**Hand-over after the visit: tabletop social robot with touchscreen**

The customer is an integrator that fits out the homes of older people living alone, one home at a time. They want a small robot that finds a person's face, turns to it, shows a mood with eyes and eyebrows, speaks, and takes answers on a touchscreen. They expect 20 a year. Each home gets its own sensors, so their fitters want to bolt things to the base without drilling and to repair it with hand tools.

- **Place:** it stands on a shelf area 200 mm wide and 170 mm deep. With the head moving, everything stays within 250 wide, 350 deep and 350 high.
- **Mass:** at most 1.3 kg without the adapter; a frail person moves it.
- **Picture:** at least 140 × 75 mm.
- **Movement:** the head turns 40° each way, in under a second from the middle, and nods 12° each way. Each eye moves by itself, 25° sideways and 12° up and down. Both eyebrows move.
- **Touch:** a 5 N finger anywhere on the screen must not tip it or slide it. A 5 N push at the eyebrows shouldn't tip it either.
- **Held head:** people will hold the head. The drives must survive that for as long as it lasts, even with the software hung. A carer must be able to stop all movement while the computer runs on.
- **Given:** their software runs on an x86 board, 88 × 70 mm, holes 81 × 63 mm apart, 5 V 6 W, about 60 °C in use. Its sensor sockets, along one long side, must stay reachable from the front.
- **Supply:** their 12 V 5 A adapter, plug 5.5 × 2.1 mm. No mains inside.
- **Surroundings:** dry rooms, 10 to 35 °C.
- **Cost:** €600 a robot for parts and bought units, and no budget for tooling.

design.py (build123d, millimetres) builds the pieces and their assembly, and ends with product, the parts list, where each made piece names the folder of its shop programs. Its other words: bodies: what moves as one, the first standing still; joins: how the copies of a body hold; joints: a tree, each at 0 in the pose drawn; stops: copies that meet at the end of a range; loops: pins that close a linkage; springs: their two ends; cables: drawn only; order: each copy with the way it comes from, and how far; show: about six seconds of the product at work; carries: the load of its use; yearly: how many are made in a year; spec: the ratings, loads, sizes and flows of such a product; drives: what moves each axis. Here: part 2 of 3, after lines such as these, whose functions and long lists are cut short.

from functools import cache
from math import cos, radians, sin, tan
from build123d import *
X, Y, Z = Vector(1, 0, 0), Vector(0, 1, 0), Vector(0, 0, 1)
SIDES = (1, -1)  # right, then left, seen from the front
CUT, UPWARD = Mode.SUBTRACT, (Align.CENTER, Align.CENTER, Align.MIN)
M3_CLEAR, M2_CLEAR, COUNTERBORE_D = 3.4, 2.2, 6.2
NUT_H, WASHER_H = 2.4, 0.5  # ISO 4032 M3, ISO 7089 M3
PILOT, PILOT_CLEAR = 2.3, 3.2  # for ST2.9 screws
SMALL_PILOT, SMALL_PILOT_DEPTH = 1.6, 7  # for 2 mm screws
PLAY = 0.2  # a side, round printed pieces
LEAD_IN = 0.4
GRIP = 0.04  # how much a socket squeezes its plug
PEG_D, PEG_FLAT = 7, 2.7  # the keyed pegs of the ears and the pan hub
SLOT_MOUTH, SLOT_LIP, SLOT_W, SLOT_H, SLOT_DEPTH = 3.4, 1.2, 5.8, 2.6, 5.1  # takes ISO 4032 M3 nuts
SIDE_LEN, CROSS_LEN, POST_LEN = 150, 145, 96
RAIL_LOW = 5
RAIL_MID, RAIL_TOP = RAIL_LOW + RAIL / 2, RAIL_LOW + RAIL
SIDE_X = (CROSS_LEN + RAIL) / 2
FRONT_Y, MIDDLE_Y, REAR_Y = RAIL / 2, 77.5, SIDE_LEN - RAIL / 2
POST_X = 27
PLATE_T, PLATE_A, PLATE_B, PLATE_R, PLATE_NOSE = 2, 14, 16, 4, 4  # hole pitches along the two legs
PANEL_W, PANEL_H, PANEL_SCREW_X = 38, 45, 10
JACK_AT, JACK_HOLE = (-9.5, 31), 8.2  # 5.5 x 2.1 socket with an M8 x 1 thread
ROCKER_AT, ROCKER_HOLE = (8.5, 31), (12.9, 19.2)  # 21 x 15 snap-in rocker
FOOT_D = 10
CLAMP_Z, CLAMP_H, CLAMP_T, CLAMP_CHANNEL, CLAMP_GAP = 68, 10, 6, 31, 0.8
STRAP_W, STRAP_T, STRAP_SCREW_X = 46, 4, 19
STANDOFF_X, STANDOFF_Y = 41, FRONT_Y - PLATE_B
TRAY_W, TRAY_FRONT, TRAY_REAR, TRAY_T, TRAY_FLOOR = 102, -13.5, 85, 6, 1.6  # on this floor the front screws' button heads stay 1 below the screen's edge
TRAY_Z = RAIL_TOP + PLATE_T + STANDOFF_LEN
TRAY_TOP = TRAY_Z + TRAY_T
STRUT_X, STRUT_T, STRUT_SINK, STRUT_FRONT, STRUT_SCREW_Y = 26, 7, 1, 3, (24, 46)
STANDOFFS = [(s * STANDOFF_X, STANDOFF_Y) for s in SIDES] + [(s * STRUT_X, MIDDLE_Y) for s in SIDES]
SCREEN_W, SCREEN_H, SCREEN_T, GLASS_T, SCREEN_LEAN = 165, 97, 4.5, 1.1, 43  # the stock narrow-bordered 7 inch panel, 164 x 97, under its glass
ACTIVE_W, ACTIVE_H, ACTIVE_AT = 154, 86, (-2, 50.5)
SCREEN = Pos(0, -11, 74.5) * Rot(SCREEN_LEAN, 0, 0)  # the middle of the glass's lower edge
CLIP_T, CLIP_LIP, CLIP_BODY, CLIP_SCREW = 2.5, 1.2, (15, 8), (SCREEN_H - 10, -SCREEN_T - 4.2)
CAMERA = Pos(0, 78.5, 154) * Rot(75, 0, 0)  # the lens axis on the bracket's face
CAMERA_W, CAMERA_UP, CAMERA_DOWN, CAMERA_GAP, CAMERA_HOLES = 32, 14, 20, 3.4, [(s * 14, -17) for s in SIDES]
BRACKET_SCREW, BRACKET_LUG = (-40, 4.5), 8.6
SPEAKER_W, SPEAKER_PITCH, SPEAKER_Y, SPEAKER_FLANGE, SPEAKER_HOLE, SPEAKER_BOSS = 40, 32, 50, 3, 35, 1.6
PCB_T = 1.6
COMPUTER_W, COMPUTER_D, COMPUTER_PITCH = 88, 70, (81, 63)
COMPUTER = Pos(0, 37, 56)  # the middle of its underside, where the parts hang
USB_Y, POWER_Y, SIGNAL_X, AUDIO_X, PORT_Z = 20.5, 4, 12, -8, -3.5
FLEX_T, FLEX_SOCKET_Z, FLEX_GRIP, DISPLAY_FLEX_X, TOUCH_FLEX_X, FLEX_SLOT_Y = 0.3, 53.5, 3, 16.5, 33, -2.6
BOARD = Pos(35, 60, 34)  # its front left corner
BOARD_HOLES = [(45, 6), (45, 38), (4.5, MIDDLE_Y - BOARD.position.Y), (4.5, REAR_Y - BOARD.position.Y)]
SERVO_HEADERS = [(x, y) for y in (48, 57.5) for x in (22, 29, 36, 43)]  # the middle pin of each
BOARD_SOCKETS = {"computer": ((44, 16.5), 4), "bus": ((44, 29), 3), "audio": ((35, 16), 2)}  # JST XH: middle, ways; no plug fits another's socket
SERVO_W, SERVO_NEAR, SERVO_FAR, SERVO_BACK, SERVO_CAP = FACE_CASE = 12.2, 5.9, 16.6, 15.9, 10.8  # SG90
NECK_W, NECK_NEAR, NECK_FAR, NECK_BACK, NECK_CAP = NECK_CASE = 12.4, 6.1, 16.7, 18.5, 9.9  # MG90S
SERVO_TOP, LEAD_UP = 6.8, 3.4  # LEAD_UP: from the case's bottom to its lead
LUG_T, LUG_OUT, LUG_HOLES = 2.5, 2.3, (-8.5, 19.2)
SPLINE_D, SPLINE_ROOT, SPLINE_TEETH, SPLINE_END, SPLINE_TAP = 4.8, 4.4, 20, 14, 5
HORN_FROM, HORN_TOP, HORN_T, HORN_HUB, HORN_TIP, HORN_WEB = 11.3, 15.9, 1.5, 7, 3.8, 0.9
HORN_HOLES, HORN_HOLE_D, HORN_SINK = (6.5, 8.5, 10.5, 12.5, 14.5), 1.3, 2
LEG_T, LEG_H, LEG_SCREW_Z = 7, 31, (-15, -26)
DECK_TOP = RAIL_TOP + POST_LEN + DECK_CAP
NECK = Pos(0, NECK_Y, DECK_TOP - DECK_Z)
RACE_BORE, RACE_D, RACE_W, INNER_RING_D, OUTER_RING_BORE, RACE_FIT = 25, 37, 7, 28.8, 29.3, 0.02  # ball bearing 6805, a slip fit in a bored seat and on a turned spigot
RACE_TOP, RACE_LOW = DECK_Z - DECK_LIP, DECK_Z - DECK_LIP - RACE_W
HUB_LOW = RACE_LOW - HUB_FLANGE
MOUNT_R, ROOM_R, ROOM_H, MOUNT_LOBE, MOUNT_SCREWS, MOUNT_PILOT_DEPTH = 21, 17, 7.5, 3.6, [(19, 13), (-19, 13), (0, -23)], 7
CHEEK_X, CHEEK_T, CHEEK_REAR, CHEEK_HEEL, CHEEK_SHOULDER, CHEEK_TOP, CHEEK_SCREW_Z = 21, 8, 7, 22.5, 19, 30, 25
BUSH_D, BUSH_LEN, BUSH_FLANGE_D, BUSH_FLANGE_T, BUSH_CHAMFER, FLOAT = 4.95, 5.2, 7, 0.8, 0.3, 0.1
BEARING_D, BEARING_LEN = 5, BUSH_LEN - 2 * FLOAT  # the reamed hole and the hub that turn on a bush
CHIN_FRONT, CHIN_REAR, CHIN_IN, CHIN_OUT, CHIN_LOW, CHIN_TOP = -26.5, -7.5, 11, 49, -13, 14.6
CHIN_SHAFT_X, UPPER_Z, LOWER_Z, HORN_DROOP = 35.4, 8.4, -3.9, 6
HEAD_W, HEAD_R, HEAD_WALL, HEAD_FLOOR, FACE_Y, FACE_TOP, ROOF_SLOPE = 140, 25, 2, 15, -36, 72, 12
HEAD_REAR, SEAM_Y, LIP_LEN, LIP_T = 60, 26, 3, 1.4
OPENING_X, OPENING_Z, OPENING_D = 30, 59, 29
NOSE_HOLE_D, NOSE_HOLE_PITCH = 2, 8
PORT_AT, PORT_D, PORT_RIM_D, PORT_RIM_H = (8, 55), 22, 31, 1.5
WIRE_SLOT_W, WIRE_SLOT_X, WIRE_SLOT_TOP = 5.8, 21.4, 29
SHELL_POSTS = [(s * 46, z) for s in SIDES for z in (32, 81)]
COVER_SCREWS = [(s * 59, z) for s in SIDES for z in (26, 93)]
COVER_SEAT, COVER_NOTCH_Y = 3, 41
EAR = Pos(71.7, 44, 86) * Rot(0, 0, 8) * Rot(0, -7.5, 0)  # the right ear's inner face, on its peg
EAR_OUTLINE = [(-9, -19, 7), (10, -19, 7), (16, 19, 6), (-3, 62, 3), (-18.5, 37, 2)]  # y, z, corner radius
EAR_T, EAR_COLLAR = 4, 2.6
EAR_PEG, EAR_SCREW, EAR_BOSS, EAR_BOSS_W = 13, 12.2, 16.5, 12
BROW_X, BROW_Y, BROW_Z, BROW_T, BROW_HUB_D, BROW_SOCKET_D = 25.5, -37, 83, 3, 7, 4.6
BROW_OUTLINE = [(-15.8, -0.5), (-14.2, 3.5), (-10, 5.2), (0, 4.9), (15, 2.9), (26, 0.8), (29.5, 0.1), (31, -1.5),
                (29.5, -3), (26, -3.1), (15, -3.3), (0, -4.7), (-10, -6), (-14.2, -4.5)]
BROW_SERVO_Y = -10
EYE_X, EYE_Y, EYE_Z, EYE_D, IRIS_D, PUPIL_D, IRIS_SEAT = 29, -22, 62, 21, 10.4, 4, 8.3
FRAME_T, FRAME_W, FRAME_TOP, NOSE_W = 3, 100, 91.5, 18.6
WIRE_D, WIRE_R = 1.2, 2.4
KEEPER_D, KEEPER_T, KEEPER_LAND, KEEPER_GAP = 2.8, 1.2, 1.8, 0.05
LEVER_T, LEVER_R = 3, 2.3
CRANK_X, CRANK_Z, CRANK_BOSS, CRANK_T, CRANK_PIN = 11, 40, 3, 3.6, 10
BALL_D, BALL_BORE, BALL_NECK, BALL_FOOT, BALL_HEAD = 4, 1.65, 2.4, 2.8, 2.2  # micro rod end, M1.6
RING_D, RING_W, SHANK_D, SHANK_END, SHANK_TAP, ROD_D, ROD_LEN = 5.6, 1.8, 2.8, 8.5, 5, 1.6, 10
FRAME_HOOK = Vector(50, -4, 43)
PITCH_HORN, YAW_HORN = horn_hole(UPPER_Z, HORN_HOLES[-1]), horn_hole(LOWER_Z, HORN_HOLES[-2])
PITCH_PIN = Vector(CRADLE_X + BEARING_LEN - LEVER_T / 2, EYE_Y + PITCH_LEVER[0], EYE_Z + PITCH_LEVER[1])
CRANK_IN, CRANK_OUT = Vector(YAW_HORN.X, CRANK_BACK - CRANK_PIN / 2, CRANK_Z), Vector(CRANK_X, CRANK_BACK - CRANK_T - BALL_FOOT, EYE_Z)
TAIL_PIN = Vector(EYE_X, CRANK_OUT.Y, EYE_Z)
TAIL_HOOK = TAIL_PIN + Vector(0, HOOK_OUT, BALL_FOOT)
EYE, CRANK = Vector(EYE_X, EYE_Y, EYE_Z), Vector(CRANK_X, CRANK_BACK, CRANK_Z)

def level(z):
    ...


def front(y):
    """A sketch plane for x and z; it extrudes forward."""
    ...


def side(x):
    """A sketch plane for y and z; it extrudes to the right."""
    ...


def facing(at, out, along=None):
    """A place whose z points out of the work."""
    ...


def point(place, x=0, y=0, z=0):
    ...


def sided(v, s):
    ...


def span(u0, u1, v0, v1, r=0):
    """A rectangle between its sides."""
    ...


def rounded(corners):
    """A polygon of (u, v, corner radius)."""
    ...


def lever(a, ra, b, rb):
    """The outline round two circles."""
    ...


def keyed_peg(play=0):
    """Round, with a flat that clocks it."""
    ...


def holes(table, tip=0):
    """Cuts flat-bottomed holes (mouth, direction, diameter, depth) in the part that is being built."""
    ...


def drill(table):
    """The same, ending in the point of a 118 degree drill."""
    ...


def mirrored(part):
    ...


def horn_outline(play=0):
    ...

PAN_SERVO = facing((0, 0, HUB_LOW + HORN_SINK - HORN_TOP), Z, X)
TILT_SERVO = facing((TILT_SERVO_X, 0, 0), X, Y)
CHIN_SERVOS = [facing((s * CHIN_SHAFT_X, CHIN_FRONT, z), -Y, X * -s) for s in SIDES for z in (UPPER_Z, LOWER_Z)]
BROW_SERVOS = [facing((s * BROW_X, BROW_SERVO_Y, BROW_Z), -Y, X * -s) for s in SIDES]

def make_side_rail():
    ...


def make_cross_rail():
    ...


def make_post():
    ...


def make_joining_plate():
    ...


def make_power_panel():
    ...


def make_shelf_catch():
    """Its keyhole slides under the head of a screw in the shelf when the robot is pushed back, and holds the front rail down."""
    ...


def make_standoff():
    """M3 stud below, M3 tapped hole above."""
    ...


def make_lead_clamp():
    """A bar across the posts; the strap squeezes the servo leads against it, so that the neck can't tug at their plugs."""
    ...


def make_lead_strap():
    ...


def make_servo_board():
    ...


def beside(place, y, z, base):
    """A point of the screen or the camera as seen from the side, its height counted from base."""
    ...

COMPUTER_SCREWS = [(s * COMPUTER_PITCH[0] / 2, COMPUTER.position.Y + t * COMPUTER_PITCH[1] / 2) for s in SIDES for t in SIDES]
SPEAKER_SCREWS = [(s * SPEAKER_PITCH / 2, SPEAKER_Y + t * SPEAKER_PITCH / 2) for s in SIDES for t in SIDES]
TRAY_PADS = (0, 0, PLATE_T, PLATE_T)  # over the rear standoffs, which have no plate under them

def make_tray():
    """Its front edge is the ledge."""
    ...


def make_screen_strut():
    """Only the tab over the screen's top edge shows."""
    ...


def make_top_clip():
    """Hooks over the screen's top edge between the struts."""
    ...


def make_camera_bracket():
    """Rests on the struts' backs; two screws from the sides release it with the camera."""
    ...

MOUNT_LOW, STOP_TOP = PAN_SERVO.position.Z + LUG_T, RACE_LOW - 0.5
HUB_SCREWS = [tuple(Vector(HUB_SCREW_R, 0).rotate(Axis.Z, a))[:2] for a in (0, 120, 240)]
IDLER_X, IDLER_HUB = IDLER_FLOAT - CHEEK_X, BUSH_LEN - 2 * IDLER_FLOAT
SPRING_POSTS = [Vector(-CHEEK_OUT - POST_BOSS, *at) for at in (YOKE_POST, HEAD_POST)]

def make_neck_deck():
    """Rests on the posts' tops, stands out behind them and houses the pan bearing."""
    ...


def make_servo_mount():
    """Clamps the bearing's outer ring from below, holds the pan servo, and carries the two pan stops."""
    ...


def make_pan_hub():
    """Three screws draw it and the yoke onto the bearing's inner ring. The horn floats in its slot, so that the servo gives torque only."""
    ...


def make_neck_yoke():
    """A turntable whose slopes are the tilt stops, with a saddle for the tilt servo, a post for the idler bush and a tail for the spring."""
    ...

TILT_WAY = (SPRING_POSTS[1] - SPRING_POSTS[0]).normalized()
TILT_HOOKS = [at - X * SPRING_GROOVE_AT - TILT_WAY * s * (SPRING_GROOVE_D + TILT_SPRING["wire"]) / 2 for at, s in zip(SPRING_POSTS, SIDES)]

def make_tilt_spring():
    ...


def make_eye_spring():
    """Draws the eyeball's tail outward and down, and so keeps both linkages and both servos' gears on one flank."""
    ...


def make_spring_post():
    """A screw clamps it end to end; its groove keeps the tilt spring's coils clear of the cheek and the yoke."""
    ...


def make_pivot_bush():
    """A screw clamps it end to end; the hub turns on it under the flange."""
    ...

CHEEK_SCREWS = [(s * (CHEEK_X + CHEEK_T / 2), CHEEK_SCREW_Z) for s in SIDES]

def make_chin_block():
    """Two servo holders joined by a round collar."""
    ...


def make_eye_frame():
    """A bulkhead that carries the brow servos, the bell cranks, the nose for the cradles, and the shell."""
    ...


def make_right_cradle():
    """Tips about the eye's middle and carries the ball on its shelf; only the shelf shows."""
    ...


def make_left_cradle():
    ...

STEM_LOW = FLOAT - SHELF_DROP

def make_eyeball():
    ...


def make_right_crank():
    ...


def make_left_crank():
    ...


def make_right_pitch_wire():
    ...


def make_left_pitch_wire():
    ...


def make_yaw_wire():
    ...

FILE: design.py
@cache
def skull(inset):
    """The head's outer body, or what lies so far inside it: an upright face, a level floor and a roof that rises to the rear."""
    def roof(y):
        return FACE_TOP + (HEAD_R - inset) / cos(radians(ROOF_SLOPE)) + (y - FACE_Y - HEAD_R) * tan(radians(ROOF_SLOPE))

    face, rear, floor = FACE_Y + inset, HEAD_REAR - inset, HEAD_FLOOR + inset
    with BuildPart(mode=Mode.PRIVATE) as body:
        with BuildSketch(side(0)):
            Polygon((face, floor), (rear, floor), (rear, roof(rear)), (face, roof(face)), align=None)
        extrude(amount=HEAD_W / 2 - inset, both=True)
        fillet(body.edges(), HEAD_R - inset)
    return body.part


def make_head_shell():
    with BuildPart(mode=Mode.PRIVATE) as bosses:
        with BuildSketch(front(0)):  # posts for the eye frame
            with Locations(SHELL_POSTS):
                Circle(3.5)
        extrude(amount=-FACE_Y)
        for x, z in COVER_SCREWS:  # bosses for the cover, running out into the wall
            with BuildSketch(front(SEAM_Y)):
                with Locations((x, z)):
                    Circle(4)
            extrude(amount=10)
            with BuildSketch(front(SEAM_Y - 10)):
                with Locations((x, z)):
                    Circle(4)
            with BuildSketch(front(SEAM_Y - 24)):
                with Locations((x * 1.06, z - (1 if z > FACE_TOP else 3.5))):
                    Circle(1)
            loft()
        add(skull(HEAD_WALL / 2), mode=Mode.INTERSECT)
    with BuildPart() as shell:
        add(skull(0))
        for s in SIDES:  # rims of the side openings
            with Locations(facing((s * (HEAD_W / 2 - 0.5), *PORT_AT), X * s)):
                Cone(PORT_RIM_D / 2, PORT_D / 2 + 1.5, PORT_RIM_H + 0.5, align=UPWARD)
        add(skull(HEAD_WALL), mode=CUT)
        split(bisect_by=front(SEAM_Y))
        add(bosses.part)
        with BuildSketch(front(FACE_Y)):
            with Locations([(s * OPENING_X, OPENING_Z) for s in SIDES]):
                Circle(OPENING_D / 2)
            with Locations([(s * BROW_X, BROW_Z) for s in SIDES]):
                Circle(BROW_HUB_D / 2 + 0.6)
            with Locations((0, OPENING_Z)):
                with GridLocations(NOSE_HOLE_PITCH, 0, 4, 1):
                    Circle(NOSE_HOLE_D / 2)
        extrude(amount=-12, mode=CUT)
        with BuildSketch(side(0)):
            with Locations(PORT_AT):
                Circle(PORT_D / 2)
        extrude(amount=HEAD_W, both=True, mode=CUT)
        with BuildSketch(level(HEAD_FLOOR)):  # notch for the cheeks and the leads
            add(span(-CHEEK_X - CHEEK_T - 2 * PLAY, CHEEK_X + CHEEK_T + 2 * PLAY, CHIN_REAR - 2 * PLAY, SEAM_Y))
        extrude(amount=HEAD_WALL, mode=CUT)
        with BuildSketch(front(CHIN_REAR)):  # slots for the eye wires, open to the notch so that the shell slides off over them
            for s in SIDES:
                add(span(s * WIRE_SLOT_X - WIRE_SLOT_W / 2, s * WIRE_SLOT_X + WIRE_SLOT_W / 2, 0, WIRE_SLOT_TOP, 1))
        extrude(amount=CHIN_REAR - FACE_Y, mode=CUT)
        holes([((x, 0, z), -Y, PILOT, 8) for x, z in SHELL_POSTS] + [((x, SEAM_Y, z), -Y, PILOT, 8) for x, z in COVER_SCREWS])
    return shell.part


def make_rear_cover():
    lip_out = HEAD_WALL + PLAY
    outward = [((x, z), (x * 1.12, z + (6 if z > FACE_TOP else -6))) for x, z in COVER_SCREWS]
    with BuildPart(mode=Mode.PRIVATE) as lip:
        add(skull(lip_out))
        add(skull(lip_out + LIP_T), mode=CUT)
        split(bisect_by=front(SEAM_Y))
        split(bisect_by=front(SEAM_Y - LIP_LEN), keep=Keep.BOTTOM)
        holes([((x, SEAM_Y, z), -Y, 11, LIP_LEN) for x, z in COVER_SCREWS])
    with BuildPart(mode=Mode.PRIVATE) as rim:  # the thick rim under the lip, and the screw tubes
        add(skull(HEAD_WALL / 2))
        add(skull(lip_out + LIP_T), mode=CUT)
        split(bisect_by=front(SEAM_Y + COVER_SEAT))
        with BuildSketch(front(SEAM_Y)):
            for screw, corner in outward:
                add(lever(screw, 4.8, corner, 6))
        extrude(amount=SEAM_Y - HEAD_REAR)
        add(skull(HEAD_WALL / 4), mode=Mode.INTERSECT)
    socket = Plane(origin=point(EAR, -EAR_COLLAR), x_dir=Plane(EAR).y_dir, z_dir=Plane(EAR).x_dir)
    with BuildPart() as cover:
        add(skull(0))
        add(skull(HEAD_WALL), mode=CUT)
        add(rim.part)
        split(bisect_by=front(SEAM_Y), keep=Keep.BOTTOM)
        add(lip.part)
        with BuildSketch(socket):  # boss and socket for the ear; its screw goes in from the open face and draws the peg's flat tight
            add(rounded([(u * EAR_BOSS_W / 2, v * EAR_BOSS_W / 2, r) for u, v, r in ((-1, -1, 2), (1, -1, 5), (1, 1, 5), (-1, 1, 2))]))
        extrude(amount=EAR_COLLAR - EAR_BOSS)
        with BuildSketch(socket):
            add(keyed_peg(PLAY))
        extrude(amount=EAR_COLLAR - EAR_BOSS, mode=CUT)
        holes([(point(EAR, -EAR_SCREW, -EAR_BOSS_W / 2), socket.x_dir, PILOT_CLEAR, EAR_BOSS_W / 2)])
        split(bisect_by=Plane.YZ)
        mirror(about=Plane.YZ)
        holes([((x, SEAM_Y + y, z), Y, d, HEAD_REAR) for x, z in COVER_SCREWS for y, d in ((0, PILOT_CLEAR), (COVER_SEAT, COUNTERBORE_D))])
        with BuildSketch(front(COVER_NOTCH_Y)):  # the counterbores open outward, which leaves no feather edge
            for screw, corner in outward:
                add(lever(screw, COUNTERBORE_D / 2 + PLAY, corner, COUNTERBORE_D / 2 + PLAY))
        extrude(amount=COVER_NOTCH_Y - HEAD_REAR, mode=CUT)
    return cover.part


EAR_DRILLED = [((-EAR_SCREW, -PEG_FLAT, 0), Y, PILOT, PEG_FLAT + PEG_D / 2)]


def make_right_ear():
    with BuildPart() as ear:
        with BuildSketch(side(0)):
            add(rounded(EAR_OUTLINE))
        extrude(amount=EAR_T)
        chamfer(ear.edges().group_by(Axis.X)[0] + ear.edges().group_by(Axis.X)[-1], LEAD_IN)
        with BuildSketch(side(0)):
            Circle(5)
        extrude(amount=-EAR_COLLAR)
        with BuildSketch(side(-EAR_COLLAR)):
            add(keyed_peg())
        extrude(amount=-EAR_PEG)
        chamfer(ear.edges().group_by(Axis.X)[0], LEAD_IN)
        drill(EAR_DRILLED)
    return ear.part


def make_left_ear():
    return mirrored(make_right_ear())


BROW_HUB = BROW_SERVO_Y - HORN_FROM - BROW_Y
BROW_DRILLED = [((0, BROW_HUB, 0), -Y, BROW_SOCKET_D, SPLINE_END - HORN_FROM)]


def make_right_eyebrow():
    with BuildPart() as brow:
        with BuildSketch(front(0)):
            with BuildLine():
                Spline(*BROW_OUTLINE, periodic=True)
            make_face()
        extrude(amount=BROW_T)
        chamfer(brow.edges().group_by(Axis.Y)[0], LEAD_IN)
        with BuildSketch(front(0)):  # hub; the servo's spline bites into its socket
            Circle(BROW_HUB_D / 2)
        extrude(amount=-BROW_HUB)
        holes([((0, -BROW_T, 0), Y, M2_CLEAR, BROW_T + BROW_HUB)])
        drill(BROW_DRILLED)
    return brow.part


def make_left_eyebrow():
    return mirrored(make_right_eyebrow())


# ---------------------------------------------------------------- bought parts
def spline_outline():
    with BuildSketch(mode=Mode.PRIVATE) as teeth:
        Polygon(*[Vector(d / 2, 0).rotate(Axis.Z, 180 * k / SPLINE_TEETH) for k, d in enumerate([SPLINE_D, SPLINE_ROOT] * SPLINE_TEETH)], align=None)
    return teeth.sketch


def make_servo_case(width, near, far, back, cap):
    with BuildPart() as case:
        with BuildSketch(level(-back)):
            add(span(-near, far, -width / 2, width / 2, 0.6))
        extrude(amount=back + SERVO_TOP)
        with BuildSketch():  # lugs
            add(span(LUG_HOLES[0] - LUG_OUT, LUG_HOLES[1] + LUG_OUT, -width / 2, width / 2, 0.6))
            with Locations([(x, 0) for x in LUG_HOLES]):
                Circle(M2_CLEAR / 2, mode=CUT)
            for x, way in zip(LUG_HOLES, (-1, 1)):
                add(span(x, x + way * 3, -0.55, 0.55), mode=CUT)
        extrude(amount=LUG_T)
        with BuildSketch(level(SERVO_TOP)):  # gear cap
            Circle(near - 0.1)
            with Locations((6, 0)):
                Circle(2.75)
            Circle(SPLINE_D / 2 + 0.05, mode=CUT)
        extrude(amount=cap - SERVO_TOP)
    return case.part


def make_servo_output():
    with BuildPart() as shaft:
        with BuildSketch(level(SERVO_TOP)):
            Circle(SPLINE_D / 2)
        extrude(amount=HORN_FROM - SERVO_TOP)
        with BuildSketch(level(HORN_FROM)):
            add(spline_outline())
        extrude(amount=SPLINE_END - HORN_FROM)
        holes([((0, 0, SPLINE_END), -Z, 2, SPLINE_TAP)])
    return shaft.part


def make_horn():
    with BuildPart() as horn:
        with BuildSketch(level(HORN_TOP)):
            add(horn_outline())
            with Locations([(r, 0) for r in HORN_HOLES]):
                Circle(HORN_HOLE_D / 2, mode=CUT)
        extrude(amount=-HORN_T)
        with BuildSketch(level(HORN_FROM)):
            Circle(HORN_HUB / 2)
        extrude(amount=HORN_TOP - HORN_FROM)
        with BuildSketch(level(HORN_FROM)):
            add(spline_outline())
        extrude(amount=SPLINE_END - HORN_FROM, mode=CUT)
        holes([((0, 0, SPLINE_END), Z, M2_CLEAR, HORN_WEB), ((0, 0, SPLINE_END + HORN_WEB), Z, 4.6, HORN_T)])
    return horn.part


def make_ring(bore, outside, corner=0):
    """A ring of the pan bearing."""
    with BuildPart() as ring:
        with BuildSketch():
            Circle(outside / 2)
            Circle(bore / 2, mode=CUT)
        extrude(amount=RACE_W)
        if corner:
            chamfer(ring.edges().filter_by(GeomType.CIRCLE).sort_by(SortBy.RADIUS)[-2:], corner)
    return ring.part


def make_keeper():
    """Slid on a wire's pin against a feeler, and crimped there; its narrow land faces the lever and lets the pin lean."""
    bore = (WIRE_D - GRIP) / 2
    with BuildPart() as keeper:
        with BuildSketch(Plane.XZ):
            Polygon((bore, 0), (KEEPER_LAND / 2, 0), (KEEPER_D / 2, LEAD_IN), (KEEPER_D / 2, KEEPER_T), (bore, KEEPER_T), align=None)
        revolve(axis=Axis.Z)
    return keeper.part


def make_rod_end():
    """The ball's axis is z, the tapped shank +x."""
    with BuildPart() as end:
        Cylinder(RING_D / 2, RING_W)
        with BuildSketch(side(RING_D / 2 - LEAD_IN)):
            Circle(SHANK_D / 2)
        extrude(amount=SHANK_END - RING_D / 2 + LEAD_IN)
        Sphere((BALL_D + GRIP) / 2, mode=CUT)
        holes([((SHANK_END, 0, 0), -X, ROD_D, SHANK_TAP)])
    return end.part


def make_rod_end_ball():
    with BuildPart() as ball:
        Sphere(BALL_D / 2)
        with BuildSketch(level(-BALL_FOOT)):
            Circle(BALL_NECK / 2)
        extrude(amount=BALL_FOOT + BALL_HEAD)
        holes([((0, 0, -BALL_FOOT), Z, BALL_BORE, BALL_FOOT + BALL_HEAD)])
    return ball.part


def make_link_rod():
    with BuildPart() as rod:
        Cylinder(ROD_D / 2, ROD_LEN, align=(Align.CENTER, Align.CENTER, Align.MAX))
        chamfer(rod.edges().group_by(Axis.Z)[0], 0.2)
    return rod.part


def make_screw(d, length, tapping=False):
    """Pan head: ISO 7045, or a pointed tapping screw."""
    head, high = {1.6: (3, 1.33), 2: (3.8, 1.66) if tapping else (4, 1.6), 2.9: (5.5, 2.4), 3: (5.6, 2.4)}[d]
    tip, taper = (0.1 * d, 0.8 * d) if tapping else (0.38 * d, 0.12 * d)
    with BuildPart() as screw:
        with BuildSketch(Plane.XZ):
            add(rounded([(0, -length, 0), (tip, -length, 0), (d / 2, taper - length, 0), (d / 2, 0, 0), (head / 2, 0, 0), (head / 2, high, high / 2), (0, high, 0)]))
        revolve(axis=Axis.Z)
        with BuildSketch(level(high)):
            Rectangle(head * 0.5, head * 0.12)
            Rectangle(head * 0.12, head * 0.5)
        extrude(amount=-high / 2, mode=CUT)
    return screw.part


def make_button_screw():
    """ISO 7380 M3 x 6."""
    d, length, head, rim, crown, high, key = 3, 6, 5.7, 0.25, 2.3, 1.65, 2
    with BuildPart() as screw:
        with BuildSketch(Plane.XZ):
            with BuildLine():
                Polyline((crown / 2, high), (0, high), (0, -length), (0.38 * d, -length), (d / 2, 0.12 * d - length), (d / 2, 0), (head / 2, 0), (head / 2, rim))
                RadiusArc((head / 2, rim), (crown / 2, high), -head / 2)
            make_face()
        revolve(axis=Axis.Z)
        with BuildSketch(level(high)):
            RegularPolygon(key / 2, 6, major_radius=False)
        extrude(amount=-1, mode=CUT)
    return screw.part


def make_nut(d, across, high):
    with BuildPart() as nut:
        with BuildSketch():
            RegularPolygon(across / 2, 6, major_radius=False)
            Circle(d / 2, mode=CUT)
        extrude(amount=high)
    return nut.part


def make_washer():
    with BuildPart() as washer:
        with BuildSketch():
            Circle(3.5)
            Circle(1.6, mode=CUT)
        extrude(amount=WASHER_H)
    return washer.part


def make_foot(high):
    with BuildPart() as foot:
        Cone(4.2, FOOT_D / 2, high, align=(Align.CENTER, Align.CENTER, Align.MAX))
    return foot.part


def make_power_socket():
    with BuildPart() as socket:
        for d, z0, z1 in ((6.5, -13, -8), (8, -8, 0), (10, 0, 2)):
            with BuildSketch(level(z0)):
                Circle(d / 2)
            extrude(amount=z1 - z0)
        holes([((0, 0, 2), -Z, 5.6, 10)])
    return socket.part


def make_rocker():
    with BuildPart() as rocker:
        for w, h, z0, z1 in ((7.8, 4.8, -17.1, -11), (19, 12.7, -11, 0), (21, 15, 0, 2)):
            with BuildSketch(level(z0)):
                Rectangle(w, h)
            extrude(amount=z1 - z0)
        with BuildSketch(Plane.XZ):  # rocker, and the catches behind the panel
            Polygon((-8.3, 2), (8.3, 2), (8.3, 5.1), (-8.3, 3), align=None)
            for s in SIDES:
                Polygon((s * 9.5, -PLATE_T), (s * 10, -PLATE_T), (s * 9.5, -PLATE_T - 4), align=None)
        extrude(amount=5, both=True)
    return rocker.part


def make_screen():
    """Cover glass on the display's frame."""
    with BuildPart() as screen:
        with BuildSketch():
            add(span(-SCREEN_W / 2, SCREEN_W / 2, 0, SCREEN_H, 0.8))
        extrude(amount=-GLASS_T)
        with BuildSketch(level(-GLASS_T)):
            add(span(1 - SCREEN_W / 2, SCREEN_W / 2 - 1, 0, SCREEN_H))
        extrude(amount=GLASS_T - SCREEN_T)
        add(make_display_cell(), mode=CUT)
    return screen.part


def make_display_cell():
    with BuildPart(mode=Mode.PRIVATE) as cell:
        with BuildSketch():
            with Locations(ACTIVE_AT):
                Rectangle(ACTIVE_W, ACTIVE_H)
        extrude(amount=-2)
    return cell.part


def flat_cable(run, outline):
    """A flat cable from its run, seen from the side (y, z), and its outline, seen from the front (x, z)."""
    with BuildPart() as cable:
        with BuildSketch(side(0)):
            with BuildLine():
                FilletPolyline(*run, radius=2.2)
                offset(amount=FLEX_T, side=Side.LEFT)
            make_face()
        extrude(amount=TRAY_W / 2)
        with BuildSketch(front(0)):
            Polygon(*outline, align=None)
        extrude(amount=30, both=True, mode=Mode.INTERSECT)
    return cable.part


FLEX_EDGE, FLEX_SOCKETS = -COMPUTER_D / 2, ((DISPLAY_FLEX_X, 14), (TOUCH_FLEX_X, 7))
FLEX_SOCKET_Y = COMPUTER.position.Y + FLEX_EDGE
TOUCH_FLEX_Y = TRAY_FRONT - 1.3


def make_touch_flex():
    x, start = TOUCH_FLEX_X, beside(SCREEN, 0, -0.2, 0)
    run = [start, (TOUCH_FLEX_Y, start[1]), (TOUCH_FLEX_Y, 50), (-18, 30), (-16, 24), (-9, 24), (-3, FLEX_SOCKET_Z), (FLEX_SOCKET_Y + FLEX_GRIP, FLEX_SOCKET_Z)]
    return flat_cable(run, [(x - 14, 76), (x - 14, 73.5), (x - 6.3, 67), (x - 6.3, 54.5), (x - 2, 54.5), (x - 4.5, 32), (x - 4.5, 22),
                            (x + 1.5, 22), (x + 3, 32), (x + 2, 54.5), (x + 6.3, 54.5), (x + 6.3, 67), (x + 15, 73.5), (x + 15, 76),
                            (x + 3.3, 76), (x + 3.3, 73), (x + 2.5, 73), (x + 2.5, 76)])  # a slit parts the fan


def make_display_flex():
    x, foot = DISPLAY_FLEX_X, beside(SCREEN, 0, -SCREEN_T, 0)
    run = [(FLEX_SLOT_Y, foot[1] + (FLEX_SLOT_Y - foot[0]) * tan(radians(SCREEN_LEAN))), (FLEX_SLOT_Y, 62), (-8, 50), (-16, 30), (-14, 23.5), (-7, 23.5),
           (-2.5, FLEX_SOCKET_Z), (FLEX_SOCKET_Y + FLEX_GRIP, FLEX_SOCKET_Z)]
    return flat_cable(run, [(x - 5.5, 77), (x - 5.5, 60), (x - 7, 53), (x - 4, 45), (x - 9, 30), (x - 9.5, 22),
                            (x + 2, 22), (x + 4, 32), (x + 6.5, 50), (x + 5.5, 60), (x + 5.5, 77)])


def make_block(w, d, h):
    with BuildPart() as block:
        Box(w, d, h, align=UPWARD)
    return block.part


def make_camera_board():
    half = CAMERA_W / 2
    with BuildPart() as board:
        with BuildSketch(level(CAMERA_GAP)):
            add(rounded([(-half, -CAMERA_DOWN, 1), (half, -CAMERA_DOWN, 1), (half, CAMERA_UP, 7), (-half, CAMERA_UP, 11)]))
            with Locations(CAMERA_HOLES):
                Circle(M2_CLEAR / 2, mode=CUT)
        extrude(amount=PCB_T)
        with BuildSketch(level(CAMERA_GAP)):  # the lead's socket
            add(span(-4.5, 4.5, -12, -8))
        extrude(amount=-5)
    return board.part


def make_lens():
    """M12 lens in its holder."""
    with BuildPart() as lens:
        with BuildSketch():
            RectangleRounded(14, 14, 2)
            SlotOverall(23, 4.5)
            with GridLocations(19, 0, 2, 1):  # screw holes in the ears
                Circle(SMALL_PILOT / 2, mode=CUT)
        extrude(amount=3)
        with BuildSketch(side(5)):  # boss for the screw that locks the focus
            with Locations((2, 6)):
                Circle(1.6)
        extrude(amount=4)
        holes([((9, 2, 6), -X, SMALL_PILOT, 1)])
        with BuildSketch(Plane.XZ):
            Polygon((0, 3), (6.8, 3), (6.8, 8), (6, 8), (6, 10), (7.3, 10), (7.3, 14), (6.2, 14), (3, 11.8), (0, 12.2), align=None)
        revolve(axis=Axis.Z)
    return lens.part


def make_microphone():
    with BuildPart() as capsule:
        Cylinder(2.5, 3, align=UPWARD)
        holes([((0, 0, 3), -Z, 1.2, 0.5)])
    return capsule.part


def make_computer_board():
    with BuildPart() as board:
        with BuildSketch():
            RectangleRounded(COMPUTER_W, COMPUTER_D, 2)
            with GridLocations(*COMPUTER_PITCH, 2, 2):
                Circle(PILOT_CLEAR / 2, mode=CUT)
        extrude(amount=PCB_T)
        with BuildSketch():  # sockets for the two flat cables
            for x, w in FLEX_SOCKETS:
                add(span(x - w / 2, x + w / 2, FLEX_EDGE, FLEX_EDGE + 5))
        extrude(amount=-3.5)
        with Locations(COMPUTER.inverse()):
            add([make_display_flex(), make_touch_flex()], mode=CUT)
        with BuildSketch(level(FLEX_SOCKET_Z - COMPUTER.position.Z)):  # their contacts
            for x, w in FLEX_SOCKETS:
                add(span(x - w / 2, x + w / 2, FLEX_EDGE, FLEX_EDGE + FLEX_GRIP))
        extrude(amount=GRIP)
        with BuildSketch():  # pin headers
            add(span(-COMPUTER_W / 2 + 1, -COMPUTER_W / 2 + 6, -24, 24))
        extrude(amount=-8)
    return board.part


def make_sensor_sockets():
    """The computer's row of six white sockets."""
    with BuildPart() as sockets:
        with BuildSketch(level(0)):
            add(span(-37, 7, -COMPUTER_D / 2, 6 - COMPUTER_D / 2))
        extrude(amount=-2.5)
        with BuildSketch(level(-2.5)):
            with Locations((-11.5, 3 - COMPUTER_D / 2)):
                with GridLocations(6.3, 0, 6, 1):
                    Rectangle(5.4, 6)
                    with Locations((0, -0.6)):
                        Rectangle(3.6, 4.8, mode=CUT)
        extrude(amount=-7)
        with BuildSketch(level(0)):  # seams between them
            with Locations((-11.5, -COMPUTER_D / 2)):
                with GridLocations(6.3, 0, 5, 1):
                    Rectangle(0.4, 1)
        extrude(amount=-2.5, mode=CUT)
    return sockets.part


# The computer's ports: where the mouth lies, and the width and height of the plug's tongue
PORTS = [(facing((COMPUTER_W / 2 + 1, USB_Y, PORT_Z), X, Y), 12, 4.5), (facing((COMPUTER_W / 2 + 1, POWER_Y, PORT_Z), X, Y), 7, 2.5),
         (facing((SIGNAL_X, COMPUTER_D / 2, PORT_Z), Y, X), 7, 2.5), (facing((AUDIO_X, COMPUTER_D / 2, PORT_Z), Y, X), 7, 2.5)]
TONGUE, PLUG_LEN, USB_PLUG_LEN, USB_CABLE_D = 7, 20, 30, 2.6
VIDEO_Y, VIDEO_W, VIDEO_H, VIDEO_WALL, VIDEO_DEPTH = -19.5, 14, 4.55, 0.5, 10  # an empty HDMI type A socket


def video_outline(wall=0):
    """The socket's mouth; its two bevelled corners lie toward the board."""
    half, near, far = VIDEO_W / 2 + wall, wall - VIDEO_WALL, -VIDEO_WALL - VIDEO_H - wall
    corners = [(half - 1.7, near), (half, near - 1.3), (half, far)]
    return rounded([(VIDEO_Y + u, v, 0) for u, v in [(-u, v) for u, v in corners] + corners[::-1]])


def make_computer_shield():
    """The processor's shield and the shells of the ports."""
    with BuildPart() as shield:
        with BuildSketch():
            add(span(-30, COMPUTER_W / 2 - 8, -20, COMPUTER_D / 2 - 8, 1))
        extrude(amount=-3)
        for place, w, h in PORTS:
            with BuildSketch(Plane(place)):
                Rectangle(w + 2, -2 * PORT_Z)
            extrude(amount=-14)
            with BuildSketch(Plane(place)):
                Rectangle(w, h - GRIP)
            extrude(amount=-TONGUE, mode=CUT)
        mouth = side(COMPUTER_W / 2 + 1)
        with BuildSketch(mouth):
            add(video_outline(VIDEO_WALL))
        extrude(amount=-VIDEO_DEPTH - 1)
        with BuildSketch(mouth):  # the room round its contact blade
            add(video_outline())
            add(span(VIDEO_Y - 5.4, VIDEO_Y + 5.4, -2.4, -3.7), mode=CUT)
        extrude(amount=1 - VIDEO_DEPTH, mode=CUT)
    return shield.part


def make_plug(w, h, length):
    """A moulded plug with its keyed tongue toward -z and its sleeve toward +z."""
    with BuildPart() as plug:
        with BuildSketch():
            Rectangle(w, h)
        extrude(amount=-TONGUE)
        with BuildSketch():
            RectangleRounded(w + 3, h + 3.5, 1.5)
        extrude(amount=length - 7)
        with BuildSketch():
            Circle(h / 2 + 1.2)
        extrude(amount=length)
    return plug.part


HEADER_BASE, HEADER_H, HEADER_PIN, HEADER_PITCH, SERVO_PLUG_H = 3.3, 10, 0.64, 2.54, 14
SOCKET_FLOOR, SOCKET_H, XH_PLUG_H = 2, 7, 8


def header_pin_holes():
    with BuildSketch(mode=Mode.PRIVATE) as pins:
        with GridLocations(0, HEADER_PITCH, 1, 3):
            Rectangle(HEADER_PIN - GRIP, HEADER_PIN)
    return pins.sketch


def make_servo_header():
    """Three pins at 2.54, keyed by the wall behind them."""
    with BuildPart() as header:
        Box(5.8, 7.6, HEADER_BASE, align=UPWARD)
        with BuildSketch():
            add(span(1.5, 2.5, -2.5, 2.5))
        extrude(amount=HEADER_H)
        with BuildSketch():
            add(header_pin_holes())
        extrude(amount=HEADER_BASE, mode=CUT)
    return header.part


def make_servo_plug():
    with BuildPart() as plug:
        Box(2.7, 7.9, SERVO_PLUG_H, align=UPWARD)
        with BuildSketch():  # ribs that straddle the header's wall
            for s in SIDES:
                add(span(0, 2.2, s * 2.7, s * 3.5))
        extrude(amount=SERVO_PLUG_H / 2)
        with BuildSketch():
            add(header_pin_holes())
        extrude(amount=8, mode=CUT)
    return plug.part


def xh_outline(ways, less=0):
    """A JST XH plug from above, with its two key ribs."""
    half = 1.25 * ways + 0.4
    with BuildSketch(mode=Mode.PRIVATE) as outline:
        add(span(less - 2, 2 - less, -half, half))
        for s in SIDES:
            add(span(0, 2.6, s * (half - 1.5), s * (half - 0.7)))
    return outline.sketch


def make_xh_socket(ways):
    with BuildPart() as socket:
        Box(5.75, 2.5 * ways + 2.4, SOCKET_H, align=UPWARD)
        with BuildSketch(level(SOCKET_FLOOR)):
            add(xh_outline(ways, GRIP / 2))
        extrude(amount=SOCKET_H, mode=CUT)
    return socket.part


def make_xh_plug(ways):
    with BuildPart() as plug:
        with BuildSketch():
            add(xh_outline(ways))
        extrude(amount=XH_PLUG_H)
    return plug.part


def make_ferrite():
    with BuildPart() as sleeve:
        with BuildSketch(Plane.XZ):
            add(rounded([(USB_CABLE_D / 2, -9.5, 0), (5.4, -9.5, 1.8), (5.4, 9.5, 1.8), (USB_CABLE_D / 2, 9.5, 0)]))
        revolve(axis=Axis.Z)
        with Locations((0, 0, -4), (0, 0, 5.5)):  # notches in the moulding
            with PolarLocations(5.4, 4, start_angle=-15):
                Box(1.6, 6, 1, mode=CUT)
    return sleeve.part


def make_speaker():
    with BuildPart() as speaker:
        with BuildSketch():
            RectangleRounded(SPEAKER_W, SPEAKER_W, 4)
            with GridLocations(SPEAKER_PITCH, SPEAKER_PITCH, 2, 2):
                Circle(PILOT_CLEAR / 2, mode=CUT)
        extrude(amount=SPEAKER_FLANGE)
        with BuildSketch(Plane.XZ):  # basket and magnet
            Polygon((0, 0), (0, -11), (10, -11), (10, -5), (17, 0), align=None)
        revolve(axis=Axis.Z)
        with BuildSketch(Plane.XZ):  # cone
            Polygon((0, SPEAKER_FLANGE), (0, 0), (5, -1.5), (17, SPEAKER_FLANGE), align=None)
        revolve(axis=Axis.Z, mode=CUT)
    return speaker.part


def make_iris():
    """A glass cabochon that continues the ball."""
    with BuildPart() as iris:
        Sphere(EYE_D / 2, rotation=(90, 0, 0))
        with BuildSketch(front(-IRIS_SEAT)):
            Circle(IRIS_D / 2)
        extrude(amount=EYE_D / 2, mode=Mode.INTERSECT)
        add(make_pupil(), mode=CUT)
    return iris.part


def make_pupil():
    with BuildPart(mode=Mode.PRIVATE) as pupil:
        with BuildSketch(front(1 - EYE_D / 2)):
            Circle(PUPIL_D / 2)
        extrude(amount=1)
    return pupil.part


# ---------------------------------------------------------------- where the pieces stand
def plate_joint(corner, leg_a, leg_b, out, screws):
    """A joining plate on the rails, and the places of its screws on the rails' faces, x along the slot."""
    corner, normal = Vector(corner), leg_a.cross(leg_b)
    place = facing(corner + out * (PLATE_T if normal.dot(out) < 0 else 0), normal, leg_a)
    return place, [facing(corner + leg_a * a * PLATE_A + leg_b * b * PLATE_B, out, way) for a, b, way in screws]


LEGS = [(1, 0, X), (2, 0, X), (0, 1, Y), (0, 2, Y)]
UNDER_PLATES = [plate_joint((s * SIDE_X, y, RAIL_LOW), X * -s, Y, -Z, LEGS) for y in (FRONT_Y, MIDDLE_Y) for s in SIDES]
TOP_PLATES = ([plate_joint((s * STANDOFF_X, FRONT_Y, RAIL_TOP), X * s, -Y, Z, [(0, 0, X), (2, 0, X)]) for s in SIDES]
              + [plate_joint((s * SIDE_X, REAR_Y, RAIL_TOP), X * -s, -Y, Z, LEGS[:2] + [(0, 0, Y), (0, 2, Y)]) for s in SIDES])
POST_PLATES = [plate_joint((s * POST_X, SIDE_LEN, RAIL_MID), X * s, Z, Y, [(0, 0, X), (2, 0, X), (0, 1, Z), (0, 2, Z)]) for s in SIDES]
PLATES = UNDER_PLATES + TOP_PLATES + POST_PLATES
PANEL = facing((0, SIDE_LEN, RAIL_LOW), Y, -X)
CATCH_SCREWS = [facing((s * PANEL_SCREW_X, FRONT_Y, RAIL_LOW), -Z, X) for s in SIDES]
PLATE_SCREWS = [at for _, screws in PLATES for at in screws] + CATCH_SCREWS + [facing((s * PANEL_SCREW_X, SIDE_LEN, RAIL_MID), Y, X) for s in SIDES]
DECK_SCREWS = [facing((s * POST_X, SIDE_LEN, DECK_TOP + z), Y, Z) for s in SIDES for z in LEG_SCREW_Z]
CLAMP_SCREWS = [facing((s * POST_X, SIDE_LEN, CLAMP_Z), Y, Z) for s in SIDES]
BOARD_LEGS = [facing(point(BOARD, x, y, RAIL_TOP - BOARD.position.Z), Z, way) for (x, y), way in zip(BOARD_HOLES, (Y, Y, X, X))]
REAR_STUDS = [facing((x, y, RAIL_TOP), Z, X) for x, y in STANDOFFS[2:]]

SLOT_NUTS = PLATE_SCREWS + DECK_SCREWS + CLAMP_SCREWS + BOARD_LEGS + REAR_STUDS
STRAP_Y = SIDE_LEN + CLAMP_T + STRAP_T
BOARD_RISE = BOARD.position.Z - RAIL_TOP

EYES = [Pos(sided(EYE, s)) for s in SIDES]
CHIN_HORNS = [servo * Rot(0, 0, s * HORN_DROOP) for servo, s in zip(CHIN_SERVOS, (1, 1, -1, -1))]
NECK_HORNS = [PAN_SERVO * Rot(0, 0, 180), TILT_SERVO * Rot(0, 0, 90)]
LUG_SCREWS = ([PAN_SERVO * Pos(x, 0, 0) * Rot(180, 0, 0) for x in LUG_HOLES]
              + [servo * Pos(x, 0, LUG_T) for servo in [TILT_SERVO] + CHIN_SERVOS + BROW_SERVOS for x in LUG_HOLES])
BUSHES = ([facing((IDLER_X, 0, 0), -X)] + [facing((s * CRANK_X, -CRANK_BOSS, CRANK_Z), -Y) for s in SIDES]
          + [facing((s * NOSE_W / 2, EYE_Y, EYE_Z), X * s) for s in SIDES] + [facing((s * EYE_X, EYE_Y, EYE_Z + STEM_LOW), -Z) for s in SIDES])
ANCHORS = [facing(at, -X) for at in SPRING_POSTS]
# The four pins of an eye: the middle, the way to the wire's end, the lever's thickness. Each has an inner and an outer keeper.
PINS = [(PITCH_HORN, -Y, HORN_T), (PITCH_PIN, -X, LEVER_T), (YAW_HORN, -Y, HORN_T), (CRANK_IN, Y, CRANK_PIN)]
KEEPERS = [facing(sided(at + way * end * (thick / 2 + KEEPER_GAP), s), sided(way * end, s)) for s in SIDES for at, way, thick in PINS for end in (-1, 1)]
ROD_ENDS = [facing(sided(at, s), out, X * s * way) for s in SIDES for at, out, way in ((CRANK_OUT, -Y, 1), (TAIL_PIN, -Z, -1))]
EARS = [EAR, facing(sided(EAR.position, -1), sided(Plane(EAR).z_dir, -1), -sided(Plane(EAR).x_dir, -1))]
HEADERS = [BOARD * Pos(x, y, PCB_T) for x, y in SERVO_HEADERS]
SOCKETS = {name: BOARD * Pos(*at, PCB_T) for name, (at, _) in BOARD_SOCKETS.items()}
FERRITE = Pos(101.5, 54, 94)
CAMERA_PARTS = [(-5.5, 10.5, 0), (6.5, 8.5, 90), (9, 8.5, 90), (11.5, 7.5, 90), (13.5, 2, 0), (13.5, -4, 0),
                (8, -9, 90), (10.5, -9, 90), (13, -9, 90), (10.5, -12.5, 0), (-13.5, -6, 0), (-13.5, -9, 0)]

if __name__ == "__main__":
    side_rail, cross_rail, post, plate, standoff = make_side_rail(), make_cross_rail(), make_post(), make_joining_plate(), make_standoff()
    strut, bush, eyeball, iris, pupil, yaw_wire = make_screen_strut(), make_pivot_bush(), make_eyeball(), make_iris(), make_pupil(), make_yaw_wire()
    face_case, neck_case, output, horn = make_servo_case(*FACE_CASE), make_servo_case(*NECK_CASE), make_servo_output(), make_horn()
    keeper, rod_end, rod_end_ball, link_rod, eye_spring = make_keeper(), make_rod_end(), make_rod_end_ball(), make_link_rod(), make_eye_spring()
    nut, washer, small_plug = make_nut(3, 5.5, NUT_H), make_washer(), make_plug(7, 2.5, PLUG_LEN)
    button_screw, spring_post = make_button_screw(), make_spring_post()
    low_foot, high_foot = make_foot(RAIL_LOW - PLATE_T), make_foot(RAIL_LOW)
    header, servo_plug = make_servo_header(), make_servo_plug()
    header_pin, capacitor, camera_chip = make_block(HEADER_PIN, HEADER_PIN, HEADER_H), make_block(2, 1.2, 0.8), make_block(7.5, 4.5, 2)
    m3x6, m3x10, m3x12, m3x20, m2x4, m2x8, m2x20 = (make_screw(d, length) for d, length in ((3, 6), (3, 10), (3, 12), (3, 20), (2, 4), (2, 8), (2, 20)))
    st1x10, st2x8, st2x12 = (make_screw(d, length, True) for d, length in ((1.6, 10), (2, 8), (2, 12)))
    st3x9, st3x13, st3x19, st3x22 = (make_screw(2.9, length, True) for length in (9.5, 13, 19, 22))
    assembly = Compound(children=[
        *[facing((0, y, RAIL_MID), X, Y) * cross_rail for y in (FRONT_Y, MIDDLE_Y, REAR_Y)],  # Cross rail
        *[facing((s * SIDE_X, SIDE_LEN / 2, RAIL_MID), Y, X) * side_rail for s in SIDES],  # Side rail
        *[Pos(s * POST_X, REAR_Y, RAIL_TOP + POST_LEN / 2) * post for s in SIDES],  # Post
        *[place * plate for place, _ in PLATES],  # Joining plate
        *[at * Pos(0, 0, -SLOT_LIP - NUT_H) * nut for at in SLOT_NUTS],  # Slot nut
        *[at * Pos(0, 0, PLATE_T) * m3x6 for at in PLATE_SCREWS],  # Plate screw
        *[Pos(s * SIDE_X, FRONT_Y, RAIL_LOW - PLATE_T) * low_foot for s in SIDES],  # Front foot
        *[Pos(s * SIDE_X, SIDE_LEN - FOOT_D / 2, RAIL_LOW) * high_foot for s in SIDES],  # Rear foot
        Pos(0, 0, RAIL_LOW - PLATE_T) * make_shelf_catch(),  # Shelf catch-1
        PANEL * make_power_panel(),  # Power panel-1
        PANEL * Pos(*JACK_AT, PLATE_T) * make_power_socket(),  # Power socket-1
        PANEL * Pos(*JACK_AT, -4) * Rot(0, 0, 90) * make_nut(8, 13, 4),  # Socket nut-1
        PANEL * Pos(*ROCKER_AT, PLATE_T) * Rot(0, 0, 90) * make_rocker(),  # Servo switch-1
        BOARD * make_servo_board(),  # Servo board-1
        *[at * header for at in HEADERS],  # Servo header
        *[at * Pos(0, k * HEADER_PITCH) * header_pin for at in HEADERS for k in (-1, 0, 1)],  # Header pin
        *[at * Pos(0, 0, HEADER_BASE) * servo_plug for at in HEADERS],  # Servo plug
        SOCKETS["audio"] * make_xh_socket(2),  # Two-way socket-1
        SOCKETS["audio"] * Pos(0, 0, SOCKET_FLOOR) * make_xh_plug(2),  # Two-way plug-1
        SOCKETS["bus"] * make_xh_socket(3),  # Three-way socket-1
        SOCKETS["bus"] * Pos(0, 0, SOCKET_FLOOR) * make_xh_plug(3),  # Three-way plug-1
        SOCKETS["computer"] * make_xh_socket(4),  # Four-way socket-1
        SOCKETS["computer"] * Pos(0, 0, SOCKET_FLOOR) * make_xh_plug(4),  # Four-way plug-1
        *[at * Pos(0, 0, BOARD_RISE + PCB_T) * m3x20 for at in BOARD_LEGS],  # Board screw
        *[at * Pos(0, 0, z) * nut for z in (BOARD_RISE - NUT_H, WASHER_H) for at in BOARD_LEGS],  # Board nut
        *[at * washer for at in BOARD_LEGS],  # Board washer
        *[Pos(x, y, z) * standoff for (x, y), z in zip(STANDOFFS, [RAIL_TOP + PLATE_T] * 2 + [RAIL_TOP] * 2)],  # Standoff
        *[Pos(x, y, RAIL_TOP - NUT_H) * nut for x, y in STANDOFFS[:2]],  # Standoff nut
        Pos(0, 0, TRAY_Z) * make_tray(),  # Tray-1
        *[Pos(x, y, TRAY_Z + TRAY_FLOOR - pad) * button_screw for (x, y), pad in zip(STANDOFFS, TRAY_PADS)],  # Tray screw
        *[Pos(s * STRUT_X, 0, TRAY_TOP) * strut for s in SIDES],  # Screen strut
        *[facing((s * STRUT_X, y, TRAY_Z), -Z) * st3x13 for s in SIDES for y in STRUT_SCREW_Y],  # Strut screw
        Pos(0, SPEAKER_Y, TRAY_TOP) * make_speaker(),  # Speaker-1
        *[Pos(x, y, TRAY_TOP + SPEAKER_FLANGE) * st3x9 for x, y in SPEAKER_SCREWS],  # Speaker screw
        COMPUTER * make_computer_board(),  # Computer-1
        COMPUTER * make_sensor_sockets(),  # Computer sockets-1
        COMPUTER * make_computer_shield(),  # Computer shield-1
        *[facing((x, y, COMPUTER.position.Z), -Z) * st3x9 for x, y in COMPUTER_SCREWS],  # Computer screw
        COMPUTER * PORTS[0][0] * make_plug(12, 4.5, USB_PLUG_LEN),  # Camera plug-1
        COMPUTER * PORTS[1][0] * small_plug,  # Power plug-1
        *[COMPUTER * place * small_plug for place, _, _ in PORTS[2:]],  # Signal plug
        FERRITE * make_ferrite(),  # Ferrite-1
        SCREEN * make_screen(),  # Touchscreen-1
        SCREEN * make_display_cell(),  # Display cell-1
        make_touch_flex(),  # Touch flex-1
        facing((TOUCH_FLEX_X, TOUCH_FLEX_Y, 61), -Y, X) * make_block(6, 6, 0.9),  # Touch chip-1
        make_display_flex(),  # Display flex-1
        SCREEN * make_top_clip(),  # Top clip-1
        *[SCREEN * facing((s * (STRUT_X + STRUT_T / 2), *CLIP_SCREW), X * s) * st3x13 for s in SIDES],  # Clip screw
        CAMERA * make_camera_bracket(),  # Camera bracket-1
        *[CAMERA * facing((s * (STRUT_X + STRUT_T / 2), *BRACKET_SCREW), X * s) * st3x13 for s in SIDES],  # Bracket screw
        CAMERA * make_camera_board(),  # Camera-1
        CAMERA * Pos(0, 0, CAMERA_GAP + PCB_T) * make_lens(),  # Camera lens-1
        CAMERA * Pos(1, 11, CAMERA_GAP + PCB_T) * make_microphone(),  # Microphone-1
        *[CAMERA * Pos(s * 4.5, -13.5, CAMERA_GAP + PCB_T) * camera_chip for s in SIDES],  # Camera chip
        *[CAMERA * Pos(x, y, CAMERA_GAP + PCB_T) * Rot(0, 0, angle) * capacitor for x, y, angle in CAMERA_PARTS],  # Camera capacitor
        *[CAMERA * Pos(x, y, CAMERA_GAP + PCB_T) * st2x8 for x, y in CAMERA_HOLES],  # Camera screw
        facing((0, SIDE_LEN, CLAMP_Z), Y, X) * make_lead_clamp(),  # Lead clamp-1
        *[at * Pos(0, 0, CLAMP_T) * m3x10 for at in CLAMP_SCREWS],  # Clamp screw
        facing((0, STRAP_Y, CLAMP_Z), -Y, X) * make_lead_strap(),  # Lead strap-1
        *[facing((s * STRAP_SCREW_X, STRAP_Y, CLAMP_Z), Y) * st3x9 for s in SIDES],  # Strap screw
        NECK * make_neck_deck(),  # Neck deck-1
        *[at * Pos(0, 0, LEG_T) * washer for at in DECK_SCREWS],  # Deck washer
        *[at * Pos(0, 0, LEG_T + WASHER_H) * m3x12 for at in DECK_SCREWS],  # Deck screw
        NECK * Pos(0, 0, RACE_LOW) * make_ring(OUTER_RING_BORE, RACE_D, 0.3),  # Pan bearing outer ring-1
        NECK * Pos(0, 0, RACE_LOW) * make_ring(RACE_BORE, INNER_RING_D),  # Pan bearing inner ring-1
        NECK * make_pan_hub(),  # Pan hub-1
        *[NECK * facing((x, y, HUB_LOW), -Z) * st3x19 for x, y in HUB_SCREWS],  # Hub screw
        NECK * make_servo_mount(),  # Servo mount-1
        *[NECK * facing((x, y, MOUNT_LOW), -Z) * st3x22 for x, y in MOUNT_SCREWS],  # Mount screw
        NECK * make_neck_yoke(),  # Neck yoke-1
        NECK * facing(TILT_HOOKS[0], TILT_WAY, TILT_WAY.cross(X)) * make_tilt_spring(),  # Tilt spring-1
        *[NECK * at * neck_case for at in (PAN_SERVO, TILT_SERVO)],  # Neck servo
        *[NECK * at * output for at in NECK_HORNS],  # Neck servo output
        *[NECK * at * face_case for at in CHIN_SERVOS + BROW_SERVOS],  # Face servo
        *[NECK * at * output for at in CHIN_HORNS + BROW_SERVOS],  # Face servo output
        *[NECK * at * horn for at in NECK_HORNS + CHIN_HORNS],  # Horn
        *[NECK * at * st2x8 for at in LUG_SCREWS],  # Lug screw
        NECK * facing((CHEEK_X + BEARING_LEN, 0, 0), X) * m2x8,  # Neck horn screw-1
        *[NECK * at * Pos(0, 0, SPLINE_END + HORN_WEB) * m2x4 for at in CHIN_HORNS + NECK_HORNS[:1]],  # Horn screw
        *[NECK * at * bush for at in BUSHES],  # Pivot bush
        *[NECK * at * spring_post for at in ANCHORS],  # Spring post
        *[NECK * at * Pos(0, 0, BUSH_LEN + BUSH_FLANGE_T) * st2x12 for at in BUSHES + ANCHORS],  # Pivot screw
        NECK * make_chin_block(),  # Chin block-1
        NECK * make_eye_frame(),  # Eye frame-1
        *[NECK * facing((x, FRAME_T, z), Y) * st3x9 for x, z in CHEEK_SCREWS + SHELL_POSTS],  # Frame screw
        NECK * EYES[0] * make_right_cradle(),  # Right cradle-1
        NECK * EYES[1] * make_left_cradle(),  # Left cradle-1
        *[NECK * at * eyeball for at in EYES],  # Eyeball
        *[NECK * at * iris for at in EYES],  # Iris
        *[NECK * at * pupil for at in EYES],  # Pupil
        NECK * Pos(CRANK) * make_right_crank(),  # Right crank-1
        NECK * Pos(sided(CRANK, -1)) * make_left_crank(),  # Left crank-1
        NECK * Pos(PITCH_HORN) * make_right_pitch_wire(),  # Right pitch wire-1
        NECK * Pos(sided(PITCH_HORN, -1)) * make_left_pitch_wire(),  # Left pitch wire-1
        *[NECK * Pos(sided(YAW_HORN, s)) * yaw_wire for s in SIDES],  # Yaw wire
        *[NECK * at * keeper for at in KEEPERS],  # Wire keeper
        *[NECK * at * rod_end for at in ROD_ENDS],  # Rod end
        *[NECK * at * rod_end_ball for at in ROD_ENDS],  # Rod end ball
        *[NECK * at * Pos(0, 0, BALL_HEAD) * st1x10 for at in ROD_ENDS],  # Rod end screw
        *[NECK * facing(sided((CRANK_OUT + TAIL_PIN + X * ROD_LEN) / 2, s), X * s) * link_rod for s in SIDES],  # Link rod
        *[NECK * facing(sided(FRAME_HOOK, s), sided(TAIL_HOOK - FRAME_HOOK, s)) * eye_spring for s in SIDES],  # Eye spring
        NECK * make_head_shell(),  # Head shell-1
        NECK * make_rear_cover(),  # Rear cover-1
        *[NECK * facing((x, SEAM_Y + COVER_SEAT, z), Y) * st3x9 for x, z in COVER_SCREWS],  # Cover screw
        NECK * EARS[0] * make_right_ear(),  # Right ear-1
        NECK * EARS[1] * make_left_ear(),  # Left ear-1
        *[NECK * at * facing((-s * EAR_SCREW, -EAR_BOSS_W / 2, 0), -Y) * st3x9 for at, s in zip(EARS, SIDES)],  # Ear screw
        NECK * Pos(BROW_X, BROW_Y, BROW_Z) * make_right_eyebrow(),  # Right eyebrow-1
        NECK * Pos(-BROW_X, BROW_Y, BROW_Z) * make_left_eyebrow(),  # Left eyebrow-1
        *[NECK * facing((s * BROW_X, BROW_Y - BROW_T, BROW_Z), -Y) * m2x20 for s in SIDES],  # Brow screw
    ])


# ---------------------------------------------------------------- the product
def copies(name, first, last=None):
    """copies("Horn", 3) is Horn-1 to Horn-3; copies("Horn", 2, 3) is Horn-2 and Horn-3."""
    return [f"{name}-{k}" for k in (range(1, first + 1) if last is None else range(first, last + 1))]


def made(name, material, finish):
    return name, {"folder": name.lower().replace(" ", "_"), "material": material, "finish": finish}


def unit(name, finish, grams, material="ABS", **more):
    return {"bought": name, "finish": finish, "material": material, "grams": grams, **more}


def neck(v):
    return list(NECK.position + Vector(v))


def put(names, way, travel):
    return {"put": [names] if isinstance(names, str) else names, "from": list(way), "travel": travel}


def slot_nuts(places):
    return [f"Slot nut-{SLOT_NUTS.index(at) + 1}" for at in places]


def with_nuts(name, first, places, screws=None, then=()):
    """A piece with its screws through it and a nut started on each. It slides into the slots from a rail's end, and is tightened in place."""
    out = Plane(places[0]).z_dir
    screws = screws or [f"Plate screw-{PLATE_SCREWS.index(at) + 1}" for at in places]
    return {"group": name, "steps": [*first, put(screws, out, 12), put(slot_nuts(places), -out, 6), *then]}


def slid_plate(k):
    """Steps for one joining plate, which comes from the nearer end of its cross rail."""
    return [with_nuts(f"plate {k}", [{"put": [f"Joining plate-{k}"]}], PLATES[k - 1][1]), put(f"@plate {k}", X if k % 2 else -X, SIDE_X)]


def stops(joint, angle, between):
    return [{"joint": joint, "at": s * angle, "between": between} for s in SIDES]


def keepers(k, pins, end):
    """The keepers of eye k on these of its pins; end 0: the inner ones, 1: the outer."""
    return [f"Wire keeper-{2 * (len(PINS) * (k - 1) + pin) + end + 1}" for pin in pins]


def hinge(name, on, moves, at, axis, swing=None):
    return {"name": name, "type": "hinge", "on": on, "moves": moves, "at": neck(at), "axis": list(axis), **({"range": [-swing, swing]} if swing else {})}


BLACK, WHITE, NATURAL, TURQUOISE, CREAM = "#1c1c1c plastic", "#eeeeea plastic", "#e6e6e4 plastic", "#5fe8d8 plastic", "#f0e2c4 plastic"
NECK_SERVO, FACE_SERVO = "MG90S micro servo, metal gears, 5 V, 0.18 N m, 0.7 A stalled", "SG90 micro servo, 5 V, 0.16 N m, 0.65 A stalled"
SCREEN_UNIT, TOUCH_LEAD = "7 inch IPS display 1024 x 600, 165 x 97, with capacitive touch panel, 5 V 1.5 W", "touch panel flat cable with its controller"
COMPUTER_UNIT, CAMERA_UNIT = "x86 single-board computer 88 x 70, 5 V 6 W", "USB camera board with M12 lens and microphone, 5 V 0.6 W"
ROD_END_UNIT = "micro rod end M1.6 with 4 mm ball"
EYE_UNIT, HEADER_UNIT = "glass eye cabochon 10 mm", "keyed 3-pin header, 2.54 pitch, 3 A"
# The brass shafts are tapped and their screws get thread locker; in the plastic ones the screw forms its own thread
OUTPUT_THREAD = [{"male": False, "d": 2, "pitch": 0.4, "from": [0, 0, SPLINE_END], "to": [0, 0, SPLINE_END - SPLINE_TAP]}]
XH_SOCKETS, XH_PLUGS = ([f"{ways}-way {half}-1" for ways in ("Two", "Three", "Four")] for half in ("socket", "plug"))
HEADER_PINS = {k: copies("Header pin", 3 * k - 2, 3 * k) for k in range(1, len(HEADERS) + 1)}
ON_CAMERA = ["Microphone-1", *copies("Camera chip", 2), *copies("Camera capacitor", len(CAMERA_PARTS))]
EYE_SIDES = [("right", "Right", 1, 1), ("left", "Left", -1, 2)]  # name, name of its pieces, side, number of its copies
SCREEN_OUT, SCREEN_UP, CAMERA_OUT = Plane(SCREEN).z_dir, Plane(SCREEN).y_dir, Plane(CAMERA).z_dir
